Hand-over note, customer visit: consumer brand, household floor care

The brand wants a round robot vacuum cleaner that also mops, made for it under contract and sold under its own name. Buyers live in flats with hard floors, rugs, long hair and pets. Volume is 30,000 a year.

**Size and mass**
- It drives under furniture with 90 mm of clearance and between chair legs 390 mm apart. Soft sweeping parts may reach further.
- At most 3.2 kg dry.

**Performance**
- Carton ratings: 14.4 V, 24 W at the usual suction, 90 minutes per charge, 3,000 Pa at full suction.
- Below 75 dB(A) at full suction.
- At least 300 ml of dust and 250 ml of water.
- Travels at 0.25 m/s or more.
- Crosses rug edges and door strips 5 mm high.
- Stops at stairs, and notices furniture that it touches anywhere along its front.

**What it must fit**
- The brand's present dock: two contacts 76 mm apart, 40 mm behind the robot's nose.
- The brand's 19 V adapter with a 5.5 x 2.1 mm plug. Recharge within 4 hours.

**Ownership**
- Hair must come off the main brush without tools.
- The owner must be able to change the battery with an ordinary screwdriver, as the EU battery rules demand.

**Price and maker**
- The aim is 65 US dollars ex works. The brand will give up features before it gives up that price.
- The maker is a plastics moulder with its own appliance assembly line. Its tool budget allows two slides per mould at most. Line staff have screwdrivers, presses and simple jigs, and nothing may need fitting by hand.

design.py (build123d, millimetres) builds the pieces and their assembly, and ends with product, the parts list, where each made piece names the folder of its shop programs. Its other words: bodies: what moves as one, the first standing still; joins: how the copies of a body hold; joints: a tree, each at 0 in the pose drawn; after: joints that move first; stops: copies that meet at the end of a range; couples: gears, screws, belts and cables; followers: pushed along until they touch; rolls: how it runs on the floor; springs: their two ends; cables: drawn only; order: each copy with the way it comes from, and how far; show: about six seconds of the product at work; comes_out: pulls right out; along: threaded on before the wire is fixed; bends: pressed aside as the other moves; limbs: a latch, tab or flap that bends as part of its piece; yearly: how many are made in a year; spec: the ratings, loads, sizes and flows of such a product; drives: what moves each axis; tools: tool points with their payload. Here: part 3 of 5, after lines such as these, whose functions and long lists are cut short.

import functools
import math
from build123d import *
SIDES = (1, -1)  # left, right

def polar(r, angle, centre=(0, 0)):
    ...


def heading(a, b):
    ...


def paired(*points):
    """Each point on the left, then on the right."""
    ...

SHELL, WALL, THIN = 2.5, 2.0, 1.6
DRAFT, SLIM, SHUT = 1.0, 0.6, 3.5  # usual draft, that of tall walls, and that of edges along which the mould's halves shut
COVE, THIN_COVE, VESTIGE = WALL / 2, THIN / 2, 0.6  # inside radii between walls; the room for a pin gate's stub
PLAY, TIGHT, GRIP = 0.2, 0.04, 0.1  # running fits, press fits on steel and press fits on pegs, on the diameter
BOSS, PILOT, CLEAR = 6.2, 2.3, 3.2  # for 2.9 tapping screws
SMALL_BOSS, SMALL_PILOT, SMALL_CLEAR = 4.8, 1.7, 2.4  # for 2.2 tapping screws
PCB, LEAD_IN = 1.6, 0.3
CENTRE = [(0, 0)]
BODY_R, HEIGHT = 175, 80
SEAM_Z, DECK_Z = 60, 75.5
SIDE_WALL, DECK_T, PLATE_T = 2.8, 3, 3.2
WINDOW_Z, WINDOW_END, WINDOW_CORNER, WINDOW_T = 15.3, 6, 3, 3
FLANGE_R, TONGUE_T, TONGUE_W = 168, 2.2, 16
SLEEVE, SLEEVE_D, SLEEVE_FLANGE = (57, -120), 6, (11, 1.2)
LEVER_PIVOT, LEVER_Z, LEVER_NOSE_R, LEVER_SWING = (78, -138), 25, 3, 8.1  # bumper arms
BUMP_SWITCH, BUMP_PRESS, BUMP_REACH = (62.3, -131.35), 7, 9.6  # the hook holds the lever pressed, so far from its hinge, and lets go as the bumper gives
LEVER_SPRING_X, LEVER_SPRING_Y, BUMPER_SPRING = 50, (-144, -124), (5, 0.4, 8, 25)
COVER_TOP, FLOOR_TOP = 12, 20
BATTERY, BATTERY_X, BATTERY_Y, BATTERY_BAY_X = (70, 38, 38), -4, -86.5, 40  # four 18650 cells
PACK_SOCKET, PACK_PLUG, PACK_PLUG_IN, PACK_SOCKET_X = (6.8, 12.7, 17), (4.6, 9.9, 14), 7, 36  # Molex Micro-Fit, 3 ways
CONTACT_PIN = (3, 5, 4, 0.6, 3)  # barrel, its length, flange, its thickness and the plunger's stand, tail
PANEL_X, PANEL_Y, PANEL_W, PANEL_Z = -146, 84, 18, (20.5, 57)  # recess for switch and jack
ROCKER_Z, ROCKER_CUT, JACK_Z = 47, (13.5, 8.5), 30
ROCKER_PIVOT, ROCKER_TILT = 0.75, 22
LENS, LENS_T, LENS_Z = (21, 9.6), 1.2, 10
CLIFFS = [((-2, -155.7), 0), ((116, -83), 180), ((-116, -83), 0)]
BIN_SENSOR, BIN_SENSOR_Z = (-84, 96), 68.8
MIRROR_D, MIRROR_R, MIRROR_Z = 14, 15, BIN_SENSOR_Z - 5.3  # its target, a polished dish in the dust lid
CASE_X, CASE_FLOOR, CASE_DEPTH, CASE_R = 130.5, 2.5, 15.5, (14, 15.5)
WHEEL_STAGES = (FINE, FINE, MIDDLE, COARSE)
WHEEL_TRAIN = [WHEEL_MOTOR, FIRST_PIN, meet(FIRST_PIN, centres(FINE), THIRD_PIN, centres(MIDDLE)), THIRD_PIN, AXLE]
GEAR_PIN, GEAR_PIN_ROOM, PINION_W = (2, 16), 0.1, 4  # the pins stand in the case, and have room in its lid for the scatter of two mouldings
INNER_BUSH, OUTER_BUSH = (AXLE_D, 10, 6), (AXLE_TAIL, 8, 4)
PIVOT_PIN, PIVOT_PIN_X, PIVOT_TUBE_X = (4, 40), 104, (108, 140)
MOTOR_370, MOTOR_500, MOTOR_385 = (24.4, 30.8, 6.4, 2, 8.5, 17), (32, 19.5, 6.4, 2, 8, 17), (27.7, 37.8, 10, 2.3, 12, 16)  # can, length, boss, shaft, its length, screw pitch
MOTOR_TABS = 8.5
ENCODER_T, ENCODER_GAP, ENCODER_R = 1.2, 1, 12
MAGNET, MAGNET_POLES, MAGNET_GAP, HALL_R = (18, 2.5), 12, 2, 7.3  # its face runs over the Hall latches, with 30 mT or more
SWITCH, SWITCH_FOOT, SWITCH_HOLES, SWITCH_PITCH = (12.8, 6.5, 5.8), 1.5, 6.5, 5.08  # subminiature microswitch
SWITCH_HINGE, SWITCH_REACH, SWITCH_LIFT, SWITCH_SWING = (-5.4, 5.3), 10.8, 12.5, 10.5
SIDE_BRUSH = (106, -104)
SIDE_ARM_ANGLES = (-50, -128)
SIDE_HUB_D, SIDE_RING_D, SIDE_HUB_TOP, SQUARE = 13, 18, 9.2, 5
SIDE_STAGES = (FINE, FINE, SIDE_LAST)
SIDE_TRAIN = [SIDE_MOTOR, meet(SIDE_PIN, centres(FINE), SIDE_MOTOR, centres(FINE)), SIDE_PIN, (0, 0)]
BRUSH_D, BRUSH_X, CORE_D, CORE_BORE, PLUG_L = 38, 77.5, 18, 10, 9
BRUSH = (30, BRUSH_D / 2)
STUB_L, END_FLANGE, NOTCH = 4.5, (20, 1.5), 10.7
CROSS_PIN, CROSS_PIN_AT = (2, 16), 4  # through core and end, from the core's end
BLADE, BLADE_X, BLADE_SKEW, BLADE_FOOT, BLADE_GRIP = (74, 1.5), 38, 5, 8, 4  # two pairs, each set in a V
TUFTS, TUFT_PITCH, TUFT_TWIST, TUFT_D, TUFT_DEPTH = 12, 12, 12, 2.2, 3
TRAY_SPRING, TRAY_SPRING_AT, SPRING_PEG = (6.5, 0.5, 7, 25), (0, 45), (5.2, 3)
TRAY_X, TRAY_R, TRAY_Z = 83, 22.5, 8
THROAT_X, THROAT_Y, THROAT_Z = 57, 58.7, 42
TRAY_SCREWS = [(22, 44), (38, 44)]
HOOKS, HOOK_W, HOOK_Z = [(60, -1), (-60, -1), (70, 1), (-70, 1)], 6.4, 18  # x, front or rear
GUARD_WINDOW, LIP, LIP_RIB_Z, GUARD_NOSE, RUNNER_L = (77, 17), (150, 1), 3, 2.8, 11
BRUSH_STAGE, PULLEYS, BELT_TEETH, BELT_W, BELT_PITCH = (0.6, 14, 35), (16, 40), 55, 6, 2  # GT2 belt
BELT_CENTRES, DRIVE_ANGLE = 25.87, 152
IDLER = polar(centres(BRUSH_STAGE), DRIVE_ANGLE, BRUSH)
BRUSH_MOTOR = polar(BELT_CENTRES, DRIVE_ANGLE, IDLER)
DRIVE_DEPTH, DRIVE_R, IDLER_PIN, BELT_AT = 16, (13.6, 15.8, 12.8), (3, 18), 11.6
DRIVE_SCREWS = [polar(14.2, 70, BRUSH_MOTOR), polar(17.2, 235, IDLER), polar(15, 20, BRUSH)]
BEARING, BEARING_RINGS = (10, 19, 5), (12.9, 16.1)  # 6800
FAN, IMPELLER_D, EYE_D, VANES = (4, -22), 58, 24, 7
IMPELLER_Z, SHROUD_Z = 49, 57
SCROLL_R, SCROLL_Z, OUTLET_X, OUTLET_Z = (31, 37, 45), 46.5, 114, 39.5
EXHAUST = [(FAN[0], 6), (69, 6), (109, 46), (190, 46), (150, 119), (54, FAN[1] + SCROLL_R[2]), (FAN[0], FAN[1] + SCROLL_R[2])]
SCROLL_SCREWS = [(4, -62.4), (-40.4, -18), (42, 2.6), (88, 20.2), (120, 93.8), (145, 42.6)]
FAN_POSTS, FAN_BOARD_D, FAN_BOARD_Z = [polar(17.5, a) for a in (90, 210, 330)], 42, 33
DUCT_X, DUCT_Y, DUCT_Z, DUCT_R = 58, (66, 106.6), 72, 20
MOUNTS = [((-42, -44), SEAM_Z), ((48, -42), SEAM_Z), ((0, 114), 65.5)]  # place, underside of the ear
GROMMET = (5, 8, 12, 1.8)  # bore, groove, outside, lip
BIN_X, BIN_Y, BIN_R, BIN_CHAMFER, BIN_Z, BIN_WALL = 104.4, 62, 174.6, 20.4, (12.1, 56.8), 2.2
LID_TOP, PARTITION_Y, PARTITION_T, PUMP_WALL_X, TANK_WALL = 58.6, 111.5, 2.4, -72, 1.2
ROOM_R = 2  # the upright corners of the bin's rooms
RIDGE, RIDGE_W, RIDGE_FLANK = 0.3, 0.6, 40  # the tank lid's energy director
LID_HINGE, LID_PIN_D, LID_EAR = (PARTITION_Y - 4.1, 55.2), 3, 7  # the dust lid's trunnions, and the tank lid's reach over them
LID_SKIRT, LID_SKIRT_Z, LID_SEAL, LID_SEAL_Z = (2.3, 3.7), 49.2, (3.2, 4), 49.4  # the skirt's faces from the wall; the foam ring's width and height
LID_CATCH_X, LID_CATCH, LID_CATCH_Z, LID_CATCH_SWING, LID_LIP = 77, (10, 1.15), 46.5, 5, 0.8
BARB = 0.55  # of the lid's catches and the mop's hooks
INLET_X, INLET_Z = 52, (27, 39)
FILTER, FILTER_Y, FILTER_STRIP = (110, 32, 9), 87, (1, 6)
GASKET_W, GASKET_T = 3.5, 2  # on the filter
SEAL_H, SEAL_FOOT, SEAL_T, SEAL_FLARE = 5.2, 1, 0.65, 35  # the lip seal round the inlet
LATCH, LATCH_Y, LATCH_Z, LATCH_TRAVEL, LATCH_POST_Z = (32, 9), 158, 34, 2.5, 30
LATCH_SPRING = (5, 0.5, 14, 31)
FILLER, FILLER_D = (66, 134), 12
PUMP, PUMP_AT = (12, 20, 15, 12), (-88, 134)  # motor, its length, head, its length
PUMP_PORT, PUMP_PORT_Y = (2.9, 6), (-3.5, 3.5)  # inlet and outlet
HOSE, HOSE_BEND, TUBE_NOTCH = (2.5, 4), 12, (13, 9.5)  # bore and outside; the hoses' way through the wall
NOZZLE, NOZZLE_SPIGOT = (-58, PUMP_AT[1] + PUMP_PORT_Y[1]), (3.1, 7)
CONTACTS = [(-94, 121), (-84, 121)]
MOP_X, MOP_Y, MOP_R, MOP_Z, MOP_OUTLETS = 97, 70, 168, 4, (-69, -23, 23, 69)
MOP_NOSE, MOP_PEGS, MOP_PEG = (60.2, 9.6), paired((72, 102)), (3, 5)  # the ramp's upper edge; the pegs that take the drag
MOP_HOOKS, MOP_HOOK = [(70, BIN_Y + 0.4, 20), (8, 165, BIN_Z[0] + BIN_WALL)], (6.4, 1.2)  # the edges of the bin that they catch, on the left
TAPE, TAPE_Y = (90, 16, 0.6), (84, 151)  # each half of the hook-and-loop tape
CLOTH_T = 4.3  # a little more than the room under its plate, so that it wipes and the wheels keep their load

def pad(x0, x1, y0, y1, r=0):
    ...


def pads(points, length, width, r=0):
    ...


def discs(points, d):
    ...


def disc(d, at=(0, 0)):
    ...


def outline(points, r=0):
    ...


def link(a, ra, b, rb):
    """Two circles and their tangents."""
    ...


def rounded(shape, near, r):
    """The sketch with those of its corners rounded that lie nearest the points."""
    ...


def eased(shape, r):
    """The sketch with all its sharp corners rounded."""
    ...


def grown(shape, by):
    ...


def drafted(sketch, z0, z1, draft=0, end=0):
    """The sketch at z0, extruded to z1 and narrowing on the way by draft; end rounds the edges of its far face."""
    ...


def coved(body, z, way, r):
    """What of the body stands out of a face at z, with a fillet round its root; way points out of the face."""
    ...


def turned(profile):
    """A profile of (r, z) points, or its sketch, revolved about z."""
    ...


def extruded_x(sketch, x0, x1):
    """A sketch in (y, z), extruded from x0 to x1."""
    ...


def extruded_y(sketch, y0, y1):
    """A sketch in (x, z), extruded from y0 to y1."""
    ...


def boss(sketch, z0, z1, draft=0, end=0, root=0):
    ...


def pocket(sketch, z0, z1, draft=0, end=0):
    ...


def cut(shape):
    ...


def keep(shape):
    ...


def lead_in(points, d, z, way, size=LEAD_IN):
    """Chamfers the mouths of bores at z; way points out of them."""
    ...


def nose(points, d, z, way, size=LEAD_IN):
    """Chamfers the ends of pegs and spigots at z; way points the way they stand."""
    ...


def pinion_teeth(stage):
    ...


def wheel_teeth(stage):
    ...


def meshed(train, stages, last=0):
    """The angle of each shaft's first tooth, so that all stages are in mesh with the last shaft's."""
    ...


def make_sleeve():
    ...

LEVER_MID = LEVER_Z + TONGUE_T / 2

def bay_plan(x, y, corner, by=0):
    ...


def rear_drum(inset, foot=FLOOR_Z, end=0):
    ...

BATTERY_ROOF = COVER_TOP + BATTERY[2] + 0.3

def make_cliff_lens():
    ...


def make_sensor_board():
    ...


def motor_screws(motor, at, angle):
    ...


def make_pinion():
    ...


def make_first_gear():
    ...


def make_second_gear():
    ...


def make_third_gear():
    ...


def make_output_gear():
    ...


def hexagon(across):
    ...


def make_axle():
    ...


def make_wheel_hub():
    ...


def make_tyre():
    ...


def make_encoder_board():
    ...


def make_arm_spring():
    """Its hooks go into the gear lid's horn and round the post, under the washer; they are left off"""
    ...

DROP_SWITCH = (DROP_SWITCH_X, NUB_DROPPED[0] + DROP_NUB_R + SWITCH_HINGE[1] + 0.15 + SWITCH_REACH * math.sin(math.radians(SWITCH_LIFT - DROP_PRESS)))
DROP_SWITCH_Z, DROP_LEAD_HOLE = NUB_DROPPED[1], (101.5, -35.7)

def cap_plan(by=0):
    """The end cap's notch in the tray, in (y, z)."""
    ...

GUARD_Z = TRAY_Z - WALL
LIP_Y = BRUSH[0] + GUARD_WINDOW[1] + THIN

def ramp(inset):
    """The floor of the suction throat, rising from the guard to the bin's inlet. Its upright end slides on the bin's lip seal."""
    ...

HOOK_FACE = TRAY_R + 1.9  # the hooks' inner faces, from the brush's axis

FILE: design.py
def barb_window(x, width, face, way, low, root, top):
    """A window beside a hook's root, and the tapering room under its barb; the barb points along way * y."""
    plan = lambda back: pad(x - width / 2, x + width / 2, face - way * back, face + way * 1.7)
    return drafted(plan(0), low, root) + drafted(plan(0.9), root, top, SHUT)


def guard_windows():
    return [barb_window(x, HOOK_W, BRUSH[0] + way * (HOOK_FACE - 0.1), -way, GUARD_Z, TRAY_Z, HOOK_Z + 0.6) for x, way in HOOKS]


def make_brush_guard():
    y, face = BRUSH[0], HOOK_FACE
    with BuildPart() as guard:
        boss(pad(-TRAY_X, TRAY_X, y - face - 1.6, y + face + 1.6, 2) + pad(-THROAT_X, THROAT_X, y, THROAT_Y), GUARD_Z, TRAY_Z)
        pocket(pads([(0, y)], 2 * GUARD_WINDOW[0], 2 * GUARD_WINDOW[1], 3), TRAY_Z, GUARD_Z, -DRAFT)
        boss(pad(TRAY_X - 1, TRAY_X + 1.8, y - 8, y + 8), GUARD_Z, TRAY_Z)
        boss(pad(TRAY_X + 0.2, TRAY_X + 1.8, y - 8, y + 8), TRAY_Z, TRAY_Z + 3)  # keeps the brush's end cap in
        add(ramp(0))
        cut(ramp(THIN))
        boss(pad(-LIP[0] / 2, LIP[0] / 2, LIP_Y - THIN + 0.1, LIP_Y), GUARD_Z, LIP_RIB_Z, SLIM)  # carries the rubber lip
        front, rib = y - face - 1.5, LIP_Y - THIN
        nose_side = [(front, GUARD_Z), (front + 0.5, GUARD_Z), (front + 0.5, TRAY_Z - 0.5), (front - GUARD_NOSE + 1, GUARD_Z + GUARD_NOSE + 1), (front - GUARD_NOSE, GUARD_Z + GUARD_NOSE + 1), (front - GUARD_NOSE, GUARD_Z + GUARD_NOSE)]
        add(extruded_x(outline(nose_side), HOOK_W - HOOKS[0][0], HOOKS[0][0] - HOOK_W))  # a sill lifts the tray by this nose and the runners
        runner = outline([(rib - RUNNER_L, GUARD_Z), (rib, LIP_RIB_Z), (LIP_Y, LIP_RIB_Z), (LIP_Y + RUNNER_L / 2, GUARD_Z)])
        add([extruded_x(runner, s * (GUARD_WINDOW[0] + 1.5), s * (GUARD_WINDOW[0] + 1.5 + WALL)).solid() for s in SIDES])
        for (x, way), window in zip(HOOKS, guard_windows()):
            cut(window)
            hook = [(face - 0.1, TRAY_Z), (face + 1.6, TRAY_Z), (face + 1.3, HOOK_Z + 3.4), (face + 0.3, HOOK_Z + 3.4), (face - 0.8, HOOK_Z + 1.1), (face - 0.8, HOOK_Z + 0.6), (face - 0.2, HOOK_Z)]  # 45 degrees behind the barb: it pulls off by hand
            add(extruded_x(outline([(y + way * u, v) for u, v in hook]), x - HOOK_W, x + HOOK_W) & drafted(pad(x - HOOK_W / 2, x + HOOK_W / 2, -9, BIN_Y), TRAY_Z, HOOK_Z + 4, SHUT))
    return guard.part


def make_guard_lip():
    with BuildPart() as lip:
        boss(pads([(0, 0)], LIP[0], GUARD_Z - 0.4, 0.5), 0, LIP[1])
    return lip.part


# The brush's own pieces lie along x, with the blades along z
TUFT_PLACES = [((k - (TUFTS - 1) / 2) * TUFT_PITCH, row + (abs(k - (TUFTS - 1) / 2) - TUFTS / 4) * TUFT_TWIST) for row in (0, 180) for k in range(TUFTS)]  # two V-shaped rows


def tuft_place(x, angle):
    return Location(Plane((x, 0, 0), x_dir=(1, 0, 0), z_dir=(0, *polar(1, angle))))


def blade_places(way):
    return [Location((s * BLADE_X, 0, 0), (0, 0, -s * way * BLADE_SKEW)) for s in SIDES]


def core_pin(way, beyond=0):
    """Half of the core's bore."""
    seat = BRUSH_X - PLUG_L
    profile = [(0, 0), (CORE_BORE / 2 - seat * math.tan(math.radians(SLIM)), 0), (CORE_BORE / 2, seat), (CORE_BORE / 2, BRUSH_X + beyond), (0, BRUSH_X + beyond)]
    return Rot(0, 90 * way, 0) * turned(profile)


def make_brush_core(drilled=True):
    top, floor = BLADE_FOOT + BLADE_GRIP, CORE_D / 2 - TUFT_DEPTH
    with BuildPart() as core:
        add(extruded_x(disc(CORE_D), -BRUSH_X, BRUSH_X))
        for way in SIDES:
            with Locations(*blade_places(way)):
                boss(pads([(0, 0)], BLADE[0] + 4, BLADE[1] + 2.8), way * (BLADE_FOOT - 1.5), way * top, DRAFT)
                pocket(pads([(0, 0)], BLADE[0] + PLAY, BLADE[1] + TIGHT), way * top, way * BLADE_FOOT, SLIM)
            cut(core_pin(way))
        if drilled:
            with Locations(*[tuft_place(*place) for place in TUFT_PLACES]):
                cut(turned([(0, floor - 0.3 * TUFT_D), (TUFT_D / 2, floor), (TUFT_D / 2, CORE_D), (0, CORE_D)]))  # blind, for the tufts' staples
            cut(extruded_y(discs(paired((BRUSH_X - CROSS_PIN_AT, 0)), CROSS_PIN[0] - 0.05), -CORE_D, CORE_D))
    return core.part


BLADE_H = BRUSH_D / 2 - BLADE_FOOT - 0.1


def make_brush_blade():
    with BuildPart() as blade:
        boss(pads([(0, 0)], BLADE[0], BLADE_H, 0.5), 0, BLADE[1])
    return blade.part


def make_brush_tuft():
    root, floor = (TUFT_D + TIGHT) / 2, CORE_D / 2 - TUFT_DEPTH
    with BuildPart() as tuft:
        add(turned([(0, floor - 0.3 * TUFT_D), (root, floor), (root, CORE_D / 2 + 0.5), (2.4, BRUSH_D / 2 - 0.15), (0, BRUSH_D / 2 - 0.15)]))  # bristles and staple as one body
    return tuft.part


def brush_end(stub, drilled):
    """A plug for the core with a flange that keeps hair off the bearings; z points outward from the core's end."""
    with BuildPart() as end:
        boss(disc(END_FLANGE[0]), 0, END_FLANGE[1])
        boss(disc(CORE_BORE - 0.1), 0, 1 - PLUG_L)
        boss(stub, END_FLANGE[1], END_FLANGE[1] + STUB_L)
        chamfer(end.edges().group_by(Axis.Z)[-1] + end.edges().group_by(Axis.Z)[0], 0.4)
        pocket(disc(CORE_BORE - 3.6), 1 - PLUG_L, 0, DRAFT)
        pocket(disc(2), 0, END_FLANGE[1] + STUB_L - 1.5)
        if drilled:
            cut(extruded_y(disc(CROSS_PIN[0], (0, -CROSS_PIN_AT)), -CORE_D, CORE_D))
    return end.part


def make_brush_drive_end(drilled=True):
    return brush_end(pads([(0, 0)], SQUARE, SQUARE, 0.8), drilled)


def make_brush_idle_end(drilled=True):
    return brush_end(disc(SQUARE), drilled)


def make_brush_end_cap():
    face = BRUSH_X + END_FLANGE[1] + 0.3
    with BuildPart() as cap:
        boss(cap_plan(-0.1), face, TRAY_X - 0.2)
        pocket(cap_plan(-1.7) & pad(0, BIN_Y, TRAY_Z + 5, HEIGHT), TRAY_X - 0.2, face + THIN)
        boss(disc(SQUARE + 3.6, BRUSH), face, face + STUB_L + 1.5, DRAFT)
        pocket(disc(SQUARE + PLAY, BRUSH), face, face + STUB_L)
        lead_in([BRUSH], SQUARE + PLAY, face, -1)
    return cap.part


# The brush drive's housing and cover lie in (y, z) with their z toward the robot's left, from the tray's right end; its gear, pulleys and belt have theirs toward the right


def drive_plan(by=0):
    return link(BRUSH, DRIVE_R[0] + by, IDLER, DRIVE_R[1] + by) + link(IDLER, DRIVE_R[1] + by, BRUSH_MOTOR, DRIVE_R[2] + by)


BEARING_Z = -CASE_FLOOR


def make_drive_housing():
    with BuildPart() as housing:
        boss(drive_plan() + discs(DRIVE_SCREWS, SMALL_BOSS + 0.4), 0, -DRIVE_DEPTH, SLIM)
        boss(outline([(IDLER[0], IDLER[1]), (BRUSH[0] + 11, BRUSH[1] + 3), (TRAY_SCREWS[1][0] + 3.5, TRAY_SCREWS[1][1] + 3), (TRAY_SCREWS[0][0] - 3.5, TRAY_SCREWS[0][1] + 3)], 2), 0, -CASE_FLOOR)
        boss(disc(BEARING[1] + 2.6, BRUSH), 0, BEARING_Z + BEARING[2] + 1, DRAFT)  # spigot in the tray's end wall
        pocket(drive_plan(-1.8), -DRIVE_DEPTH, -CASE_FLOOR, SLIM)
        pocket(disc(BEARING[1] + 0.14, BRUSH), BEARING_Z, BEARING_Z + BEARING[2], SLIM)  # retaining compound fills the moulded seat
        pocket(disc(BEARING_RINGS[1], BRUSH), BEARING_Z, BEARING[2])
        lead_in([BRUSH], BEARING[1], BEARING_Z, -1, 0.4)
        nose([BRUSH], BEARING[1] + 2.6, BEARING_Z + BEARING[2] + 1, 1, 0.5)
        pocket(disc(IDLER_PIN[0], IDLER) + disc(MOTOR_385[2] + 0.1, BRUSH_MOTOR) + discs(motor_screws(MOTOR_385, BRUSH_MOTOR, DRIVE_ANGLE + 90), 2.8) + discs(TRAY_SCREWS, SMALL_CLEAR), 0, -CASE_FLOOR)
        pocket(discs(DRIVE_SCREWS, SMALL_PILOT + 0.08), -DRIVE_DEPTH, 8.5 - DRIVE_DEPTH, SLIM)
    return housing.part


DRIVE_COVER_T = 1.8


def make_drive_cover():
    with BuildPart() as cover:
        boss(drive_plan() + discs(DRIVE_SCREWS, SMALL_BOSS + 0.4) - discs(DRIVE_SCREWS, SMALL_CLEAR), -DRIVE_DEPTH, -DRIVE_DEPTH - DRIVE_COVER_T)
        boss(disc(BOSS, IDLER), 0.7 - DRIVE_DEPTH, -IDLER_PIN[1] - 1.2)
        pocket(disc(IDLER_PIN[0] + 0.05, IDLER), 0, -IDLER_PIN[1] - 0.1)
        lead_in([IDLER], IDLER_PIN[0], 0.7 - DRIVE_DEPTH, 1)
        pocket(disc(9, BRUSH_MOTOR), -DRIVE_DEPTH, -DRIVE_DEPTH - VESTIGE)  # the motor pulley's gate runs in this
    return cover.part


BELT_LAND, BELT_BACK, BELT_TOOTH = 0.254, 0.376, 0.75  # GT2: pitch line to land and to back, depth of a tooth


def pitch_r(count):
    return count * BELT_PITCH / (2 * math.pi)


def pulley_teeth(count):
    outside = pitch_r(count) - BELT_LAND
    with BuildSketch() as sketch:
        Circle(outside)
        with PolarLocations(outside, count):
            SlotOverall(2 * BELT_TOOTH, 1.2, mode=Mode.SUBTRACT)
    return sketch.sketch


def make_motor_pulley():
    low, high = BELT_AT - BELT_W / 2 - 0.5, BELT_AT + BELT_W / 2 + 0.3
    with BuildPart() as pulley:
        boss(disc(7), CASE_FLOOR + 1, low, -DRAFT)
        boss(pulley_teeth(PULLEYS[0]), low, high)
        boss(disc(2 * pitch_r(PULLEYS[0]) + 2.4), high, high + 0.9)
        pocket(disc(MOTOR_385[3] - TIGHT), 0, DRIVE_DEPTH)
        lead_in(CENTRE, MOTOR_385[3], CASE_FLOOR + 1, -1)
    return pulley.part


def make_idler_pulley():
    low, high = BELT_AT - BELT_W / 2 - 0.3, DRIVE_DEPTH - 0.9
    with BuildPart() as pulley:
        boss(pinion_teeth(BRUSH_STAGE), CASE_FLOOR + PLAY, low - 1)
        boss(disc(2 * pitch_r(PULLEYS[1]) + 1.4), low - 1, low)
        boss(pulley_teeth(PULLEYS[1]), low, high)
        pocket(disc(2 * pitch_r(PULLEYS[1]) - 5.6) - disc(IDLER_PIN[0] + 4), high, low + 1, DRAFT, COVE)
        pocket(disc(IDLER_PIN[0] + PLAY), 0, DRIVE_DEPTH)
        lead_in(CENTRE, IDLER_PIN[0] + PLAY, CASE_FLOOR + PLAY, -1)
    return pulley.part


def make_brush_gear():
    with BuildPart() as gear:
        boss(wheel_teeth(BRUSH_STAGE), CASE_FLOOR + 0.5, CASE_FLOOR + 4.3)
        boss(disc(BEARING_RINGS[0] - 0.4), CASE_FLOOR, CASE_FLOOR + 1)
        boss(disc(BEARING[0] + GRIP), CASE_FLOOR, CASE_FLOOR - BEARING[2] - 0.8)
        chamfer(gear.edges().group_by(Axis.Z)[0], 0.4)
        pocket(pads([(0, 0)], SQUARE + PLAY, SQUARE + PLAY, 0.6), -BEARING[2], CASE_FLOOR + 1.5)
    return gear.part


def make_belt():
    with BuildPart() as belt:  # its teeth are left off
        loop = lambda by: link((0, 0), pitch_r(PULLEYS[1]) + by, (BELT_CENTRES, 0), pitch_r(PULLEYS[0]) + by)
        boss(loop(BELT_BACK) - loop(-BELT_LAND), BELT_AT - BELT_W / 2, BELT_AT + BELT_W / 2)
    return belt.part


# Fan and ducts


@functools.cache
def scroll_plan(by=0):
    """The air's way from the impeller to the exhaust: a two-arc spiral, then the duct."""
    (x, y), (start, front, end) = FAN, SCROLL_R
    with BuildSketch() as plan:
        with BuildLine():
            ThreePointArc((x, y + start), (x + (start + front) / 2, y + (start - front) / 2), (x, y - front))
            ThreePointArc((x, y - front), (x - (front + end) / 2, y + (end - front) / 2), (x, y + end))
            Line((x, y + end), (x, y + start))
        make_face()
        add(rounded(outline(EXHAUST), [EXHAUST[k] for k in (1, 2, 5)], 12))
        fillet(plan.vertices().sort_by_distance((x + 14, EXHAUST[0][1], 0))[0], 0.7)  # the tongue
        if by:
            offset(amount=by)
    return plan.sketch


def scroll_body(inset):
    plan, r = scroll_plan(THIN - inset), THIN_COVE + THIN - inset
    outlet = plan & pad(OUTLET_X + inset, BODY_R + 5, 0, EXHAUST[4][1] - 4)
    return drafted(plan, SEAM_Z, SCROLL_Z + inset, SHUT, r) + drafted(outlet, SEAM_Z, OUTLET_Z + inset, SHUT, r)


def make_fan_scroll():
    posts = [(FAN[0] + x, FAN[1] + y) for x, y in FAN_POSTS]
    with BuildPart() as scroll:
        add(scroll_body(0))
        boss(discs(SCROLL_SCREWS, SMALL_BOSS), SEAM_Z, SEAM_Z - 6.5, DRAFT)
        boss(pads(SCROLL_SCREWS[:1], 7, SMALL_BOSS + 0.2), SEAM_Z, SEAM_Z - 3)  # land for the gate
        cut(scroll_body(THIN))
        keep(rear_drum(SIDE_WALL + 0.25))
        boss(discs(posts, SMALL_BOSS + 0.3), SCROLL_Z, FAN_BOARD_Z, SLIM, root=THIN_COVE)
        pocket(discs(posts, SMALL_PILOT), FAN_BOARD_Z, FAN_BOARD_Z + 6)
        pocket(discs(SCROLL_SCREWS, SMALL_PILOT), SEAM_Z, SEAM_Z - 7)
        pocket(disc(8.5, FAN), SCROLL_Z, SCROLL_Z + THIN)
    return scroll.part


def duct_plan(by=0):
    flare = [polar(DUCT_R - 1, 190, FAN), polar(DUCT_R - 1, -10, FAN), (DUCT_X, DUCT_Y[0]), (DUCT_X, DUCT_Y[1]), (-DUCT_X, DUCT_Y[1]), (-DUCT_X, DUCT_Y[0])]
    return grown(rounded(outline(flare) + disc(2 * DUCT_R, FAN), flare[2:], 5), by)


def filter_window(by=0):
    return pads([(0, FILTER_Y)], FILTER[0] - 6 + 2 * by, FILTER[1] - 6 + 2 * by, 1.5 + by / 2)


DUCT_FOOT = SEAM_Z + THIN


def make_fan_cover():
    with BuildPart() as cover:
        with BuildSketch(Plane.XY.offset(SEAM_Z)):
            add(scroll_plan(THIN))
            add(duct_plan())
            add(discs(SCROLL_SCREWS, SMALL_BOSS + 0.6))
            for at, _ in MOUNTS[:2]:
                add(link(at, 6.5, FAN, 14))
            Circle(BODY_R - DECK_T - 0.25, mode=Mode.INTERSECT)
            add(disc(EYE_D + 3.6, FAN) + filter_window() + discs(SCROLL_SCREWS, SMALL_CLEAR) + discs([at for at, _ in MOUNTS[:2]], GROMMET[1]), mode=Mode.SUBTRACT)
        extrude(amount=THIN)
        boss(duct_plan(-THIN - 0.1) - duct_plan(-THIN - 1.1), DUCT_FOOT, DUCT_FOOT + 1)  # locates the inlet duct for welding
        boss(disc(SPRING_PEG[0], TRAY_SPRING_AT), SEAM_Z, SEAM_Z - SPRING_PEG[1], 5)
    return cover.part


def duct_ear():
    at, _ = MOUNTS[2]
    return link(at, 6.5, (at[0], DUCT_Y[1] - 4), 9)


def make_inlet_duct():
    at, z = MOUNTS[2]
    with BuildPart() as duct:
        boss(duct_plan(), DUCT_FOOT, DUCT_Z, DRAFT, THIN_COVE + THIN)
        boss(duct_ear() - disc(GROMMET[1], at), z, z + THIN)
        pocket(duct_plan(-THIN), DUCT_FOOT, DUCT_Z - THIN, DRAFT, THIN_COVE)
        boss(pads(paired((14, 45)), THIN, 44, 0.6), DUCT_Z - THIN, DUCT_FOOT, SLIM, root=THIN_COVE)  # vanes, which also bear the suction
    return duct.part


def vanes(thickness):
    """Backward-curved, for an impeller that turns clockwise seen from above."""
    with BuildSketch() as sketch:
        with BuildLine():
            spine = ThreePointArc(polar(EYE_D / 2 + 1.5, 0), polar(21, 33), polar(IMPELLER_D / 2 - 1.5, 58))
        with PolarLocations(0, VANES):
            SlotArc(spine, thickness)
    return sketch.sketch


def make_impeller():
    with BuildPart() as impeller:
        boss(disc(IMPELLER_D), IMPELLER_Z, IMPELLER_Z + 1.3)
        add(turned([(0, SCROLL_Z - 0.5), (3.4, SCROLL_Z - 0.5), (3.5, IMPELLER_Z), (5, IMPELLER_Z), (5, IMPELLER_Z + 1.3), (2.6, IMPELLER_Z + 5), (0, IMPELLER_Z + 5)]))
        boss(vanes(1.2), IMPELLER_Z + 1.3, SHROUD_Z + 0.4, SLIM, root=0.6)
        pocket(disc(2.97), SCROLL_Z - 1, SEAM_Z)
        lead_in(CENTRE, 3, SCROLL_Z - 0.5, -1)
    return impeller.part


def make_impeller_shroud():
    with BuildPart() as shroud:
        boss(disc(IMPELLER_D), SHROUD_Z, SHROUD_Z + 1.4)
        boss(disc(EYE_D + 2.6), SHROUD_Z + 1.4, SEAM_Z + 1.2)
        pocket(disc(EYE_D), SHROUD_Z, DUCT_FOOT)
        pocket(vanes(1.2), SHROUD_Z, SHROUD_Z + 0.4)  # the vanes are welded in these grooves
    return shroud.part


# Bin, tank and mop


def bin_plan(by=0):
    plan = bay_plan(BIN_X + by, BIN_Y - by, BIN_CHAMFER + 0.6 * by) & disc(2 * (BIN_R + by))
    return rounded(plan, paired((BIN_X, 140)), 4 + by)


BIN_FLOOR = BIN_Z[0] + BIN_WALL
TANK_LID_Z, TANK_LID_Y = BIN_Z[1] + RIDGE, PARTITION_Y + PLAY
LATCH_TOP = TANK_LID_Z - 0.05
THUMB_Z, THUMB_W, THUMB_LIP = 37, 28, 6  # the latch's finger tray: pressed down it frees the bin, and its lip pulls it out

LID_OPEN = math.floor(2 * heading((0, 0), (LID_TOP - LID_HINGE[1], TANK_LID_Y - LID_HINGE[0])))  # where the dust lid leans on the tank lid


def latch_room(by=0):
    return pads([(0, LATCH_Y)], LATCH[0] + 1 + 2 * by, LATCH[1] + 1 + 2 * by, 1.5 + by)


def bin_rooms(by=0, r=0):
    """Dust, water and pump; r rounds their corners."""
    inner, wall = bin_plan(-BIN_WALL + by), TANK_WALL - by
    rear = inner & pad(-BODY_R, BODY_R, PARTITION_Y + PARTITION_T - by, BODY_R)
    latch = pad(-LATCH[0] / 2 - 0.5 - wall, LATCH[0] / 2 + 0.5 + wall, LATCH_Y - LATCH[1] / 2 - 0.5 - wall, BODY_R + 9, 1 + wall)
    rooms = (inner & pad(-BODY_R, BODY_R, 0, PARTITION_Y + by), (rear & pad(PUMP_WALL_X + wall, BODY_R, 0, BODY_R)) - latch, rear & pad(-BODY_R, PUMP_WALL_X + by, 0, BODY_R))
    return [eased(room, r + by) if r else room for room in rooms]


def bin_front_cuts(beyond=0):
    """The inlet, and the pockets that the mop's front hooks catch in."""
    x, edge, z = MOP_HOOKS[0]
    return extruded_y(pad(-INLET_X, INLET_X, *INLET_Z, 3), BIN_Y - beyond, BIN_Y + 3) + extruded_y(pads(paired((x, z + 2)), MOP_HOOK[0] + 1, 4), BIN_Y - beyond, edge + BARB + 0.4)


def bin_notches():
    """The latch's finger tray slides in one; the dust lid's trunnions lie in the others, above its seal."""
    thumb, seat = THUMB_W / 2 + 1.9, LID_PIN_D + 2 * PLAY
    return [drafted(pad(-thumb, thumb, LATCH_Y, BIN_R + 3), BIN_Z[1], THUMB_Z - LATCH_TRAVEL, SHUT), drafted(pads(paired((BIN_X - 1, LID_HINGE[0])), 4, seat), BIN_Z[1], LID_HINGE[1] - (LID_PIN_D + PLAY) / 2, SHUT)]


def make_bin():
    low, high = BIN_Z
    thumb, (hook_x, hook_y, _) = pad(-THUMB_W / 2 - 0.7, THUMB_W / 2 + 0.7, LATCH_Y, BODY_R), MOP_HOOKS[1]
    with BuildPart() as tub:
        boss(bin_plan(), high, low, SLIM)
        boss(pads(paired((LID_CATCH_X, BIN_Y)), LID_CATCH[0] - 2, 2 * LID_LIP), high, LID_CATCH_Z, SLIM)  # the dust lid catches under these
        for room in bin_rooms(0, ROOM_R):
            pocket(room, high, BIN_FLOOR, SLIM, BIN_WALL / 2)
        pocket(bin_rooms()[0] & pad(-BODY_R, BODY_R, LID_HINGE[0], BODY_R), high, LID_SKIRT_Z - 1, SLIM)  # square corners where the dust lid's heel swings
        pocket(rounded(latch_room() + (thumb & bin_plan(-BIN_WALL)), paired((THUMB_W / 2, BIN_R)), ROOM_R), high, BIN_FLOOR, SLIM, COVE)
        for notch in bin_notches():
            cut(notch)
        cut(bin_front_cuts())
        boss(disc(7, (0, LATCH_Y)), BIN_FLOOR, LATCH_POST_Z, SLIM, root=0.6)
        boss(disc(3.4, (0, LATCH_Y)), LATCH_POST_Z, LATCH_POST_Z + 3, DRAFT)
        pocket(disc(3.8, (0, LATCH_Y)), low, LATCH_POST_Z - THIN, SLIM)
        boss(disc(PUMP[0] + 3, PUMP_AT), BIN_FLOOR, BIN_FLOOR + 10, SLIM, root=COVE)  # the pump's socket
        pocket(disc(PUMP[0] + 0.15, PUMP_AT), BIN_FLOOR + 7, high)
        pocket(disc(PUMP[0] - 1.5, PUMP_AT), BIN_FLOOR + 7, BIN_FLOOR, DRAFT, COVE)
        lead_in([PUMP_AT], PUMP[0] + 0.15, BIN_FLOOR + 10, 1, 0.5)
        boss(disc(NOZZLE_SPIGOT[0], NOZZLE), BIN_FLOOR, BIN_FLOOR + NOZZLE_SPIGOT[1], DRAFT)  # for a 2.5 x 4 hose
        nose([NOZZLE], NOZZLE_SPIGOT[0] - 0.3, BIN_FLOOR + NOZZLE_SPIGOT[1], 1, 0.25)
        pocket(disc(1.2, NOZZLE), low, high)
        pocket(pads([(PUMP_WALL_X, PUMP_AT[1])], 6, TUBE_NOTCH[0]), high, high - TUBE_NOTCH[1], DRAFT)
        boss(discs(MOP_PEGS, BOSS), BIN_FLOOR, low + MOP_PEG[1] + 2.5, DRAFT, root=THIN_COVE)
        pocket(discs(MOP_PEGS, MOP_PEG[0] + PLAY), low, low + MOP_PEG[1] + 0.7, SLIM)
        lead_in(MOP_PEGS, MOP_PEG[0] + PLAY, low, -1, 0.5)
        pocket(pads(paired((hook_x, hook_y - 1.4)), MOP_HOOK[0] + 1, 2.8), low, BIN_FLOOR)  # the mop's rear hooks come up under the finger tray
    return tub.part


FILTER_Z = LID_TOP - FILTER[2]
MESH_T = 0.3
CATCH_FACE = BIN_Y - LID_LIP - PLAY  # the inner face of the dust lid's catches
LID_CHEEK = BIN_X - BIN_WALL - PLAY  # where its trunnions begin


def catch_windows(behind=0):
    """Over the barbs of the dust lid's catches."""
    return pads(paired((LID_CATCH_X, CATCH_FACE + (1.6 - behind) / 2)), 6.4, 1.6 + behind)


def mirror_well(top, wall=0):
    """The well whose dished floor throws the bin sensor's light from the diode onto the phototransistor."""
    ball = Pos(*BIN_SENSOR, MIRROR_Z) * Rot(0, -90, 0) * Solid.make_sphere(MIRROR_R + wall)
    return ball & drafted(disc(MIRROR_D + 2 * wall, BIN_SENSOR), top, BIN_FLOOR, DRAFT)


def make_dust_lid():
    (hinge_y, hinge_z), (catch_w, catch_t), room, rim = LID_HINGE, LID_CATCH, bin_rooms()[0], BIN_Z[1]
    cage = lambda by: pads([(0, FILTER_Y)], FILTER[0] + 2 * by, FILTER[1] + 2 * by, 1 + by)
    seat, cheek, front = 0.7 * FILTER_STRIP[0], LID_CHEEK, CATCH_FACE - catch_t
    barb_y = BIN_Y - LID_LIP + 0.1 + BARB
    barb = outline([(CATCH_FACE - 0.5, LID_CATCH_Z - PLAY), (barb_y, LID_CATCH_Z - PLAY), (barb_y, LID_CATCH_Z - 0.6), (CATCH_FACE - 0.5, LID_CATCH_Z - 3)])
    with BuildPart() as lid:
        with BuildSketch(Plane.XY.offset(rim)):
            add(bin_plan() & pad(-BODY_R, BODY_R, 0, hinge_y - LID_EAR - 1.7))
            add(pad(-cheek, cheek, FILTER_Y, PARTITION_Y - LID_SKIRT[0]))
            add(pads(paired((LID_CATCH_X, (front + BIN_Y + 1) / 2)), catch_w, BIN_Y + 1 - front))
        extrude(amount=LID_TOP - rim)
        cut(extruded_x(outline([(front, LID_TOP - 0.7), (BIN_Y, LID_TOP - 0.7), (BIN_Y + 3, LID_TOP), (front, LID_TOP)]), -BIN_X, BIN_X))  # slides under the filter's gasket
        skirt = drafted(grown(room, -LID_SKIRT[0]), rim, LID_SKIRT_Z, SLIM)
        add(skirt.solids())
        add((Part(coved(skirt, rim, -1, 0.7)) & drafted(pad(-BIN_X, BIN_X, 0, hinge_y), 0, rim)).solids())
        pocket(eased(grown(room, 0.1 - LID_SKIRT[1]), 1), LID_SKIRT_Z, rim, SLIM, 0.5)
        boss(pads(paired((cheek - 1.5, hinge_y)), 3, LID_PIN_D), rim, hinge_z)
        add([extruded_x(disc(LID_PIN_D, LID_HINGE), s * (cheek - 3), s * (BIN_X - PLAY)).solid() for s in SIDES])
        boss(pads(paired((LID_CATCH_X, front + catch_t / 2)), catch_w, catch_t), rim, LID_CATCH_Z - 4, SLIM)  # a finger pulls each catch off by its tail
        add([extruded_x(barb, s * (LID_CATCH_X - 2.5), s * (LID_CATCH_X + 2.5)).solid() for s in SIDES])
        pocket(catch_windows(), rim, LID_TOP)
        boss(cage(seat + 1.3), rim, FILTER_Z - MESH_T - THIN, SLIM, end=2, root=0.5)
        pocket(cage(seat), LID_TOP, FILTER_Z - MESH_T, SLIM, seat)
        with GridLocations(FILTER[0] / 2 - 2, FILTER[1] / 2 - 2, 2, 2):  # four lights between the screen's bars
            pocket(pads([(0, FILTER_Y)], FILTER[0] / 2 - 4, FILTER[1] / 2 - 4, 1), FILTER_Z - 3, FILTER_Z)
        add(coved(mirror_well(rim, THIN), rim, -1, THIN_COVE))
        cut(mirror_well(LID_TOP))
    return lid.part


def make_lid_seal():
    """A foam ring on the dust lid's skirt, which the bin's wall squeezes by a little over a quarter."""
    room, inset = bin_rooms()[0], LID_SKIRT[0] + 0.1
    with BuildPart() as seal:
        with BuildSketch():
            add(room)
            offset(amount=LID_SEAL[0] - inset)
            add(grown(room, -inset), mode=Mode.SUBTRACT)
        extrude(amount=LID_SEAL[1])
    return seal.part


def make_tank_lid():
    """It stands on its energy director as it lies under the horn, which melts that down"""
    middle, tank = TANK_WALL / 2, lambda by: bin_rooms(by, ROOM_R)[1]
    with BuildPart() as lid:
        boss(bin_plan() & (pad(-BODY_R, BODY_R, LID_HINGE[0] - LID_EAR, BODY_R) - pad(BIN_WALL - BIN_X, BIN_X - BIN_WALL, 0, TANK_LID_Y)), TANK_LID_Z, LID_TOP)  # its ears shut the dust lid's trunnions in
        boss(tank(-0.1) - tank(-1.3), TANK_LID_Z, BIN_Z[1] - 1.5)  # tongue that locates it
        boss(tank(middle + RIDGE_W / 2) - tank(middle - RIDGE_W / 2), TANK_LID_Z, BIN_Z[1], RIDGE_FLANK)
        ear_weld = LID_EAR - LID_PIN_D / 2 - 1
        boss(pads(paired((BIN_X - BIN_WALL / 2, LID_HINGE[0] - LID_EAR + 0.5 + ear_weld / 2)), RIDGE_W, ear_weld), TANK_LID_Z, BIN_Z[1], RIDGE_FLANK)  # each ear is welded down ahead of its trunnion too
        pocket(disc(FILLER_D, FILLER) + pads([(0, LATCH_Y - 0.5)], 9, 4.6) + discs(CONTACTS, 2.6), TANK_LID_Z, LID_TOP)
    return lid.part


def make_filler_plug():
    with BuildPart() as plug:
        boss(link((0, 0), FILLER_D / 2 + 2.5, (13, 0), 3), 0, 1)
        boss(disc(FILLER_D + 0.7), 0, -5)
        chamfer(plug.edges().group_by(Axis.Z)[0], 0.7)
        pocket(disc(FILLER_D - 3.6), -5, 0, DRAFT)
        pocket(disc(0.8, (-2.5, 0)), 0, 1)  # lets air in as the pump draws
    return plug.part


LATCH_ROOF = LATCH_TOP - 1.5


def make_bin_latch():
    with BuildPart() as latch:
        for end in (LATCH_Z, LATCH_TOP):
            boss(pads([(0, LATCH_Y)], *LATCH, 1.3), THUMB_Z, end, SLIM)
        finger_tray = pad(-THUMB_W / 2, THUMB_W / 2, LATCH_Y, BODY_R) & disc(2 * BIN_R - 1)
        boss(finger_tray, THUMB_Z, THUMB_Z + 2.5, DRAFT)
        boss(finger_tray - disc(2 * (BIN_R - WALL) - 1), THUMB_Z, THUMB_Z + THUMB_LIP, DRAFT)
        pocket(pads([(0, LATCH_Y)], LATCH[0] - 2.8, LATCH[1] - 2.8, 0.6), LATCH_Z, LATCH_ROOF, SLIM)
        boss(disc(3.4, (0, LATCH_Y)), LATCH_ROOF, LATCH_ROOF - 3, DRAFT)
        hook = [(LATCH_Y - 2.4, LATCH_TOP), (LATCH_Y + 1.5, LATCH_TOP), (LATCH_Y + 1.4, SEAM_Z + 1.5), (LATCH_Y + 0.6, SEAM_Z + 1.5), (LATCH_Y - 2.3, SEAM_Z - 0.8)]
        add(extruded_x(outline(hook), -5, 5) & drafted(pad(-4, 4, 0, BODY_R), LATCH_TOP, HEIGHT, DRAFT))
    return latch.part


def make_filter_gasket():
    with BuildPart() as gasket:
        boss(filter_window(GASKET_W) - filter_window(), 0, GASKET_T)
    return gasket.part


def make_inlet_gasket():
    """A soft flared lip, drawn free. The throat's flange lays it back with about 1 N, so the tray floats freely."""
    foot = lambda by: pad(-INLET_X - 2.5 - by, INLET_X + 2.5 + by, INLET_Z[0] - 2.5 - by, INLET_Z[1] + 3.5 + by, 5 + by)
    flare = math.radians(SEAL_FLARE)
    with BuildPart() as gasket:
        boss(foot(0), 0, SEAL_H, -SEAL_FLARE)
        pocket(foot(SEAL_FOOT * math.tan(flare) - SEAL_T / math.cos(flare)), SEAL_FOOT, SEAL_H, -SEAL_FLARE)
        pocket(pad(-INLET_X, INLET_X, *INLET_Z, 3), 0, SEAL_FOOT)
    return gasket.part


FLAP_T, FLAP_ROOT, FLAP_LAP = 0.5, INLET_Z[1] + 4, 5  # glued above its root; 50 Pa swing it wide open


def make_inlet_flap():
    with BuildPart() as flap:
        boss(pad(-INLET_X - 2, INLET_X + 2, INLET_Z[0] - 2, FLAP_ROOT + FLAP_LAP, 1.5), 0, FLAP_T)
    return flap.part


def mop_plan(front, by=0):
    return rounded(pad(-MOP_X - by, MOP_X + by, front - by, BODY_R) & disc(2 * (MOP_R + by)), paired((MOP_X, front), (MOP_X, 137)), 16 + by)


def mop_body(wall, floor):
    """The plate with its ramp, or the hollow in it."""
    side = outline([(MOP_NOSE[0], MOP_NOSE[1] + floor), (MOP_Y, MOP_Z + floor), (BODY_R, MOP_Z + floor), (BODY_R, HEIGHT), (MOP_NOSE[0], HEIGHT)])
    return drafted(mop_plan(MOP_NOSE[0], -wall), BIN_Z[0], 0, DRAFT) & extruded_x(side, -BODY_R, BODY_R)


MOP_HOOK_ROOTS = (MOP_NOSE[1] + 1, MOP_Z + SHELL)


def mop_windows():
    return [barb_window(s * x, MOP_HOOK[0], edge - 0.3, 1, MOP_Z, root, z + BARB + 0.05) for (x, edge, z), root in zip(MOP_HOOKS, MOP_HOOK_ROOTS) for s in SIDES]


def make_mop_plate():
    top, trough = MOP_Z + SHELL, lambda by: pads([(0, NOZZLE[1])], 150 + 2 * by, 6 + 2 * by, 2 + by)
    width, thick = MOP_HOOK
    with BuildPart() as plate:
        add(mop_body(0, 0))
        cut(mop_body(THIN, SHELL))
        boss(trough(1.4) - trough(0), top, BIN_Z[0], SLIM)  # spreads the water
        pocket(discs([(x, NOZZLE[1]) for x in MOP_OUTLETS], 1.5), MOP_Z, top)
        pocket(pads([(0, y) for y in TAPE_Y], TAPE[0] + 1, TAPE[1] + 1), MOP_Z, MOP_Z + 2 * TAPE[2])
        boss(discs(MOP_PEGS, MOP_PEG[0] + 1.4), top, BIN_Z[0], DRAFT)
        boss(discs(MOP_PEGS, MOP_PEG[0]), BIN_Z[0], BIN_Z[0] + MOP_PEG[1], SLIM)
        nose(MOP_PEGS, MOP_PEG[0], BIN_Z[0] + MOP_PEG[1], 1, 0.6)
        for window in mop_windows():
            cut(window)
        for (x, edge, z), root in zip(MOP_HOOKS, MOP_HOOK_ROOTS):  # 45 degrees behind the barbs: the plate pulls off by hand for dry work
            face = edge - 0.3
            hook = [(face - thick, root), (face, root), (face - 0.1, z - 0.35), (edge + BARB, z + BARB + 0.05), (edge + BARB, z + 1), (face - 0.1, z + 2.8), (face - thick + 0.15, z + 2.8)]
            add((extruded_x(outline(hook), -BODY_R, BODY_R) & drafted(pads(paired((x, edge)), width, 9), root, z + 3, SHUT)).solids())
    return plate.part


def make_mop_cloth():
    with BuildPart() as cloth:
        boss(mop_plan(MOP_Y + 2, 2), 0, CLOTH_T)
    return cloth.part


# Springs and bought parts


def coil(d, wire, length):
    with BuildPart() as spring:
        boss(disc(d) - disc(d - 2 * wire), 0, length)
    return spring.part


def make_bumper_spring():
    return coil(*BUMPER_SPRING[:2], LEVER_SPRING_Y[1] - LEVER_SPRING_Y[0])


def make_tray_spring():
    return coil(*TRAY_SPRING[:2], SEAM_Z - THROAT_Z)


def make_latch_spring():
    return coil(*LATCH_SPRING[:2], LATCH_ROOF - LATCH_POST_Z)


def pan_screw(d, length, head_d, head_h, point):
    with BuildPart() as screw:
        add(turned([(0, -length), (d / 2 - 0.4 * d * point - 0.25 * (not point), -length), (d / 2, -length + (0.8 * d if point else 0.3)), (d / 2, 0), (head_d / 2, 0), (head_d / 2, 0.5 * head_h), (0.32 * head_d, head_h), (0, head_h)]))
        pocket(pads([(0, 0)], 0.5 * head_d, 0.2 * d) + pads([(0, 0)], 0.2 * d, 0.5 * head_d), head_h, 0.4 * head_h)
    return screw.part


def dowel(d, length):
    with BuildPart() as pin:
        boss(disc(d), 0, length)
        chamfer(pin.edges().filter_by(GeomType.CIRCLE), d / 10)
    return pin.part


def ring(bore, d, length):
    with BuildPart() as part:
        boss(disc(d) - disc(bore), 0, length)
    return part.part


def can_motor(sizes):
    """The front face lies on z = 0, the screws and terminals along x."""
    d, length, boss_d, shaft_d, _, _ = sizes
    with BuildPart() as motor:
        boss(disc(d), 0, 3 - length)
        fillet(motor.edges().group_by(Axis.Z)[-1], 0.8)
        boss(disc(d - 1), 3 - length, -length)
        boss(disc(boss_d), -length - 1.5, 2)
        boss(pads(paired((MOTOR_TABS, 0)), 0.4, 2), -length, -length - 3.5)
        pocket(disc(shaft_d + 0.04), -length - 2, 2)
        pocket(discs(motor_screws(sizes, (0, 0), 0), 2.5), 0, -5)
    return motor.part


def motor_shaft(sizes, tail=0):
    with BuildPart() as shaft:
        boss(disc(sizes[3]), -sizes[1] - 1 - tail, sizes[4])
        chamfer(shaft.edges().filter_by(GeomType.CIRCLE), 0.2)
    return shaft.part


def make_fan_motor():
    with BuildPart() as motor:
        boss(disc(FAN_BOARD_D) - discs(FAN_POSTS, SMALL_CLEAR), FAN_BOARD_Z - PCB, FAN_BOARD_Z)  # its driver board
        boss(disc(9), FAN_BOARD_Z - 4, FAN_BOARD_Z + 10)  # bearing tube
        boss(disc(20), FAN_BOARD_Z + 3, FAN_BOARD_Z + 9)  # stator
        boss(pads([(0, -16.4)], 12.4, 5.8), FAN_BOARD_Z - PCB, FAN_BOARD_Z - 7)  # JST XH socket
        pocket(disc(3.04), FAN_BOARD_Z - 3, SCROLL_Z)
    return motor.part


def make_fan_rotor():
    with BuildPart() as rotor:
        boss(disc(26), FAN_BOARD_Z + 2, FAN_BOARD_Z + 11.5)
        pocket(disc(21), FAN_BOARD_Z + 2, FAN_BOARD_Z + 10.2)
        boss(disc(3), FAN_BOARD_Z - 2.8, IMPELLER_Z + 5)
        with PolarLocations(7, 6):  # cooling holes
            pocket(disc(5), FAN_BOARD_Z + 10, SCROLL_Z)
    return rotor.part


def make_switch_case():
    """Origin between the mounting holes, in the middle of the thickness; the lever lies at +y."""
    length, height, thick = SWITCH
    with BuildPart() as case:
        boss(pad(-length / 2, length / 2, -SWITCH_FOOT, height - SWITCH_FOOT) - discs(paired((SWITCH_HOLES / 2, 0)), 2), -thick / 2, thick / 2)
        boss(pads([(x, -SWITCH_FOOT - 1.75) for x in (-SWITCH_PITCH, 0, SWITCH_PITCH)], 0.5, 3.5), -0.6, 0.6)
        pocket(disc(1.3, SWITCH_HINGE), -1.7, 1.7)
    return case.part


def make_switch_lever():
    with BuildPart() as lever:
        with Locations(Location((*SWITCH_HINGE, 0), (0, 0, SWITCH_LIFT))):
            boss(disc(1.2) + pad(0, SWITCH_REACH, -0.15, 0.15), -1.6, 1.6)
    return lever.part


def make_battery():
    with BuildPart() as pack:
        add(extruded_x(pads([(0, BATTERY[2] / 2)], BATTERY[1], BATTERY[2], 9), -BATTERY[0] / 2, BATTERY[0] / 2))
    return pack.part


def make_pack_socket():
    """Its mouth lies on z = 0."""
    with BuildPart() as socket:
        boss(pads([(0, 0)], *PACK_SOCKET[:2]), 0, PACK_SOCKET[2])
        pocket(pads([(0, 0)], PACK_PLUG[0] - TIGHT, PACK_PLUG[1] - TIGHT), 0, PACK_PLUG_IN)
    return socket.part


def make_pack_plug():
    with BuildPart() as plug:
        boss(pads([(0, 0)], *PACK_PLUG[:2]), PACK_PLUG_IN - PACK_PLUG[2], PACK_PLUG_IN)
        chamfer(plug.edges().group_by(Axis.Z)[-1], LEAD_IN)
    return plug.part


def make_switch_housing():
    length, width = ROCKER_CUT[0] - 0.3, ROCKER_CUT[1] - 0.3
    with BuildPart() as housing:
        boss(pads([(0, 0)], length, width), 0, -10)
        boss(pads([(0, 0)], 15, 10.5, 0.8), 0, 1.5)
        for s in SIDES:  # snap wedges
            add(extruded_y(outline([(s * 6.5, -THIN + 0.2), (s * 7.3, -THIN - 0.4), (s * 6.5, -7)]), -1.8, 1.8))
        pocket(pads([(0, 0)], length - 2, width - 1.4), 1.5, -4)
        cut(extruded_y(disc(1.3, (0, ROCKER_PIVOT)), -3.8, 3.8))
        boss(pads(paired((2.5, 0)), 0.6, 3.7), -10, -15)
    return housing.part


def make_rocker():
    with BuildPart() as rocker:
        add(extruded_y(disc(10.8, (0, ROCKER_PIVOT)) & outline([(-6, 1.8), (0, 1.8), (6, 4.2), (6, -0.5), (-6, -2.5)]), -3.25, 3.25))
        add(extruded_y(disc(1.2, (0, ROCKER_PIVOT)), -3.75, 3.75))
    return rocker.part


def make_jack():
    with BuildPart() as jack:
        add(turned([(0, -13), (3.25, -13), (3.25, -8), (4, -8), (4, 0), (5, 0), (5, 2), (2.85, 2), (2.85, -7), (1.05, -7), (1.05, 0.5), (0, 0.5)]))
    return jack.part


def make_jack_nut():
    with BuildPart() as nut:
        boss(hexagon(13) - disc(8), 0, 4)
    return nut.part


def make_grommet():
    bore, groove, outside, lip = GROMMET
    with BuildPart() as grommet:
        boss(disc(outside) - disc(bore), -lip, THIN + lip)
        pocket(disc(outside + 1) - disc(groove), 0, THIN)
    return grommet.part


def make_filter():
    length, width, height = FILTER
    with BuildPart() as hepa:
        boss(pads([(0, 0)], length, width, 1), 0, height)
        pocket(pads([(3.2 * k, 0) for k in range(-16, 17)], 2.4, width - 4), 0, height)  # between the pleats
        boss(pads([(10 - length / 2, 0)], 16, 8, 1), height - 0.3, height)  # pull tab
    return hepa.part


def make_filter_strip():
    """The foam round the filter's frame, which seals it and holds it in the lid."""
    thick, height = FILTER_STRIP
    with BuildPart() as strip:
        boss(pads([(0, 0)], FILTER[0] + 2 * thick, FILTER[1] + 2 * thick, 1 + thick) - pads([(0, 0)], *FILTER[:2], 1), FILTER[2] - height - 1, FILTER[2] - 1)
    return strip.part


def make_tape():
    with BuildPart() as tape:
        boss(pads([(0, 0)], *TAPE[:2]), 0, TAPE[2])
    return tape.part


def make_mesh_screen():
    with BuildPart() as mesh:
        boss(pads([(0, 0)], FILTER[0] - 0.4, FILTER[1] - 0.4, 1), 0, MESH_T)
        with GridLocations(6.5, 6.5, 16, 4):  # the weave
            pocket(pads([(0, 0)], 5.5, 5.5), 0, MESH_T)
    return mesh.part


PUMP_FOOT = BIN_FLOOR + 7
PUMP_PORT_Z = PUMP_FOOT + PUMP[1] + PUMP[3] - 2.5


def make_pump():
    d, length, head_d, head_l = PUMP
    with BuildPart() as pump:
        boss(disc(d), PUMP_FOOT, PUMP_FOOT + length)
        boss(disc(head_d), PUMP_FOOT + length, PUMP_FOOT + length + head_l)
        add(extruded_x(discs([(y, PUMP_PORT_Z) for y in PUMP_PORT_Y], PUMP_PORT[0]), 0, head_d / 2 + PUMP_PORT[1]))
        boss(pads([(-3, -6), (3, -6)], 1.5, 3), PUMP_FOOT + 12, PUMP_FOOT + 12.4)
    return pump.part


def make_hose():
    """From a port of the pump through the wall, and down to the tank's floor."""
    start, bend = PUMP_AT[0] + PUMP[2] / 2 + 0.5, (NOZZLE[0] - HOSE_BEND, PUMP_PORT_Z - HOSE_BEND)
    with BuildPart() as hose:
        with BuildLine(Plane.XZ) as path:
            Line((start, PUMP_PORT_Z), (bend[0], PUMP_PORT_Z))
            CenterArc(bend, HOSE_BEND, 90, -90)
            Line((NOZZLE[0], bend[1]), (NOZZLE[0], BIN_FLOOR + 1))
        with BuildSketch(Plane((start, 0, PUMP_PORT_Z), z_dir=(1, 0, 0))):
            Circle(HOSE[1] / 2)
            Circle(HOSE[0] / 2, mode=Mode.SUBTRACT)
        sweep(path=path.line)
    return hose.part


def make_tube_seal():
    """Sealant that fills the notch round the hoses, and keeps the pump's room dry."""
    (width, depth), y = TUBE_NOTCH, PUMP_AT[1]
    with BuildPart() as seal:
        boss(pad(PUMP_WALL_X - 1, PUMP_WALL_X + TANK_WALL, y - width / 2, y + width / 2), BIN_Z[1], BIN_Z[1] - depth, DRAFT)
        boss(pad(PUMP_WALL_X - 2, PUMP_WALL_X - 0.1, y - width / 2 - 1.5, y + width / 2 + 1.5), BIN_Z[1], BIN_Z[1] - depth - 1.5)
        cut(extruded_x(discs([(y + side, PUMP_PORT_Z) for side in PUMP_PORT_Y], HOSE[1]), PUMP_WALL_X - 3, PUMP_WALL_X + 2))
    return seal.part


def make_contact_stud():
    with BuildPart() as stud:
        add(turned([(0, -4), (1.25, -4), (1.25, 0), (2.5, 0), (2, 0.8), (0, 0.8)]))
    return stud.part


def make_contact_pin():
    """Its flange's face lies on z = 0, with the plunger pressed in as it sits."""
    barrel, length, flange, stand, tail = CONTACT_PIN
    with BuildPart() as pin:
        add(turned([(0, -stand), (0.5, -stand), (1, 0), (flange / 2, 0), (flange / 2, stand), (barrel / 2, stand), (barrel / 2, length), (0.5, length), (0.5, length + tail), (0, length + tail)]))
    return pin.part


# Where the pieces lie

WHEEL_PHASES, BRUSH_PHASES = meshed(WHEEL_TRAIN, WHEEL_STAGES), meshed([IDLER, BRUSH], [BRUSH_STAGE])
ENCODER_FACE = -MOTOR_370[1] - ENCODER_GAP
MAGNET_FACE = ENCODER_FACE - ENCODER_T - MAGNET_GAP
SLEEVE_L = SLEEVE_FLANGE[1] + TONGUE_T + PLAY
SLEEVE_Z, ARM_SLEEVE_Z = WINDOW_Z + PLAY / 2 - SLEEVE_L, LEVER_Z - PLAY / 2 + SLEEVE_L
SENSOR_Z, TOUCH_Z = FLOOR_TOP + LENS_T, DECK_Z - PCB - 0.1
PACK_SOCKET_Z = BATTERY_ROOF - PACK_SOCKET[2]
WASHER, HOOK_WASHER = (3.2, 9, 0.8), (3.2, 7, 0.5)


def up(at, z, angle=0):
    return Location((*at, z), (0, 0, angle))


def down(at, z, angle=0):
    return Location(Plane((*at, z), x_dir=(*polar(1, angle), 0), z_dir=(0, 0, -1)))


def across(x, at, way=1, angle=0):
    """At x and (y, z), with the piece's z along way * x."""
    return Location(Plane((x, *at), x_dir=(0, *polar(1, angle)), z_dir=(way, 0, 0)))


def rearward(x, y, z, way=1):
    return Location(Plane((x, y, z), x_dir=(1, 0, 0), z_dir=(0, way, 0)))


def in_cases(at, depth, way=1, angle=0):
    """In the left, then the right gear case."""
    return [across(s * (CASE_X + depth), at, s * way, angle) for s in SIDES]


def in_drive(at, depth=0, angle=0):
    return across(-TRAY_X - depth, at, -1, angle)


def side_phases(s):
    return meshed(SIDE_TRAIN, SIDE_STAGES, SIDE_ARM_ANGLES[s < 0] - 90 + 90 * s)


def side_brush(s):
    return up((s * SIDE_BRUSH[0], SIDE_BRUSH[1]), 0, SIDE_ARM_ANGLES[s < 0])


def on_panel(z, depth=0):
    return across(PANEL_X + depth, (PANEL_Y, z), -1, 90)


def drop_switch(s):
    return Location(Plane((s * DROP_SWITCH[0], DROP_SWITCH[1], DROP_SWITCH_Z), x_dir=(-s, 0, 0), z_dir=(0, 0, s)))


def bump_switch(s):
    return Location(Plane((s * BUMP_SWITCH[0], BUMP_SWITCH[1], LEVER_MID), x_dir=(-s, 0, 0), z_dir=(0, 0, -s)))


HELD_LEVER = up(SWITCH_HINGE, 0, -BUMP_PRESS) * up(SWITCH_HINGE, 0).inverse()
ON_BRUSH = Location((0, *BRUSH), (90, 0, 0))
ON_BIN = Location((0, BIN_Y, BIN_Z[1]), (90 + SLIM, 0, 0)) * Pos(0, -BIN_Z[1])
SENSORS = [down(at, SENSOR_Z + PCB, angle) for at, angle in CLIFFS] + [down(BIN_SENSOR, BIN_SENSOR_Z + PCB)]

if __name__ == "__main__":
    long_screw, small_screw, short_screw = pan_screw(2.9, 9.5, 5.5, 2.41, True), pan_screw(2.2, 9.5, 4.2, 1.83, True), pan_screw(2.2, 6.5, 4.2, 1.83, True)
    motor_screw, hub_screw = pan_screw(2.5, 5, 5, 2.1, False), pan_screw(3, 8, 5.6, 2.4, False)
    gear_pin, pinion, first_gear, sleeve, switch_case, switch_lever = dowel(*GEAR_PIN), make_pinion(), make_first_gear(), make_sleeve(), make_switch_case(), make_switch_lever()
    second_gear, third_gear, output_gear, axle, wheel_hub, tyre = make_second_gear(), make_third_gear(), make_output_gear(), make_axle(), make_wheel_hub(), make_tyre()
    wheel_motor, wheel_shaft, side_motor, side_shaft = can_motor(MOTOR_370), motor_shaft(MOTOR_370, 5.7), can_motor(MOTOR_500), motor_shaft(MOTOR_500)
    inner_bush, outer_bush, magnet = ring(INNER_BUSH[0] + 0.04, *INNER_BUSH[1:]), ring(OUTER_BUSH[0] + 0.04, *OUTER_BUSH[1:]), ring(MOTOR_370[3] + 0.04, *MAGNET)
    encoder_board, sensor_board, cliff_lens, pivot_pin, arm_spring = make_encoder_board(), make_sensor_board(), make_cliff_lens(), dowel(*PIVOT_PIN), make_arm_spring()
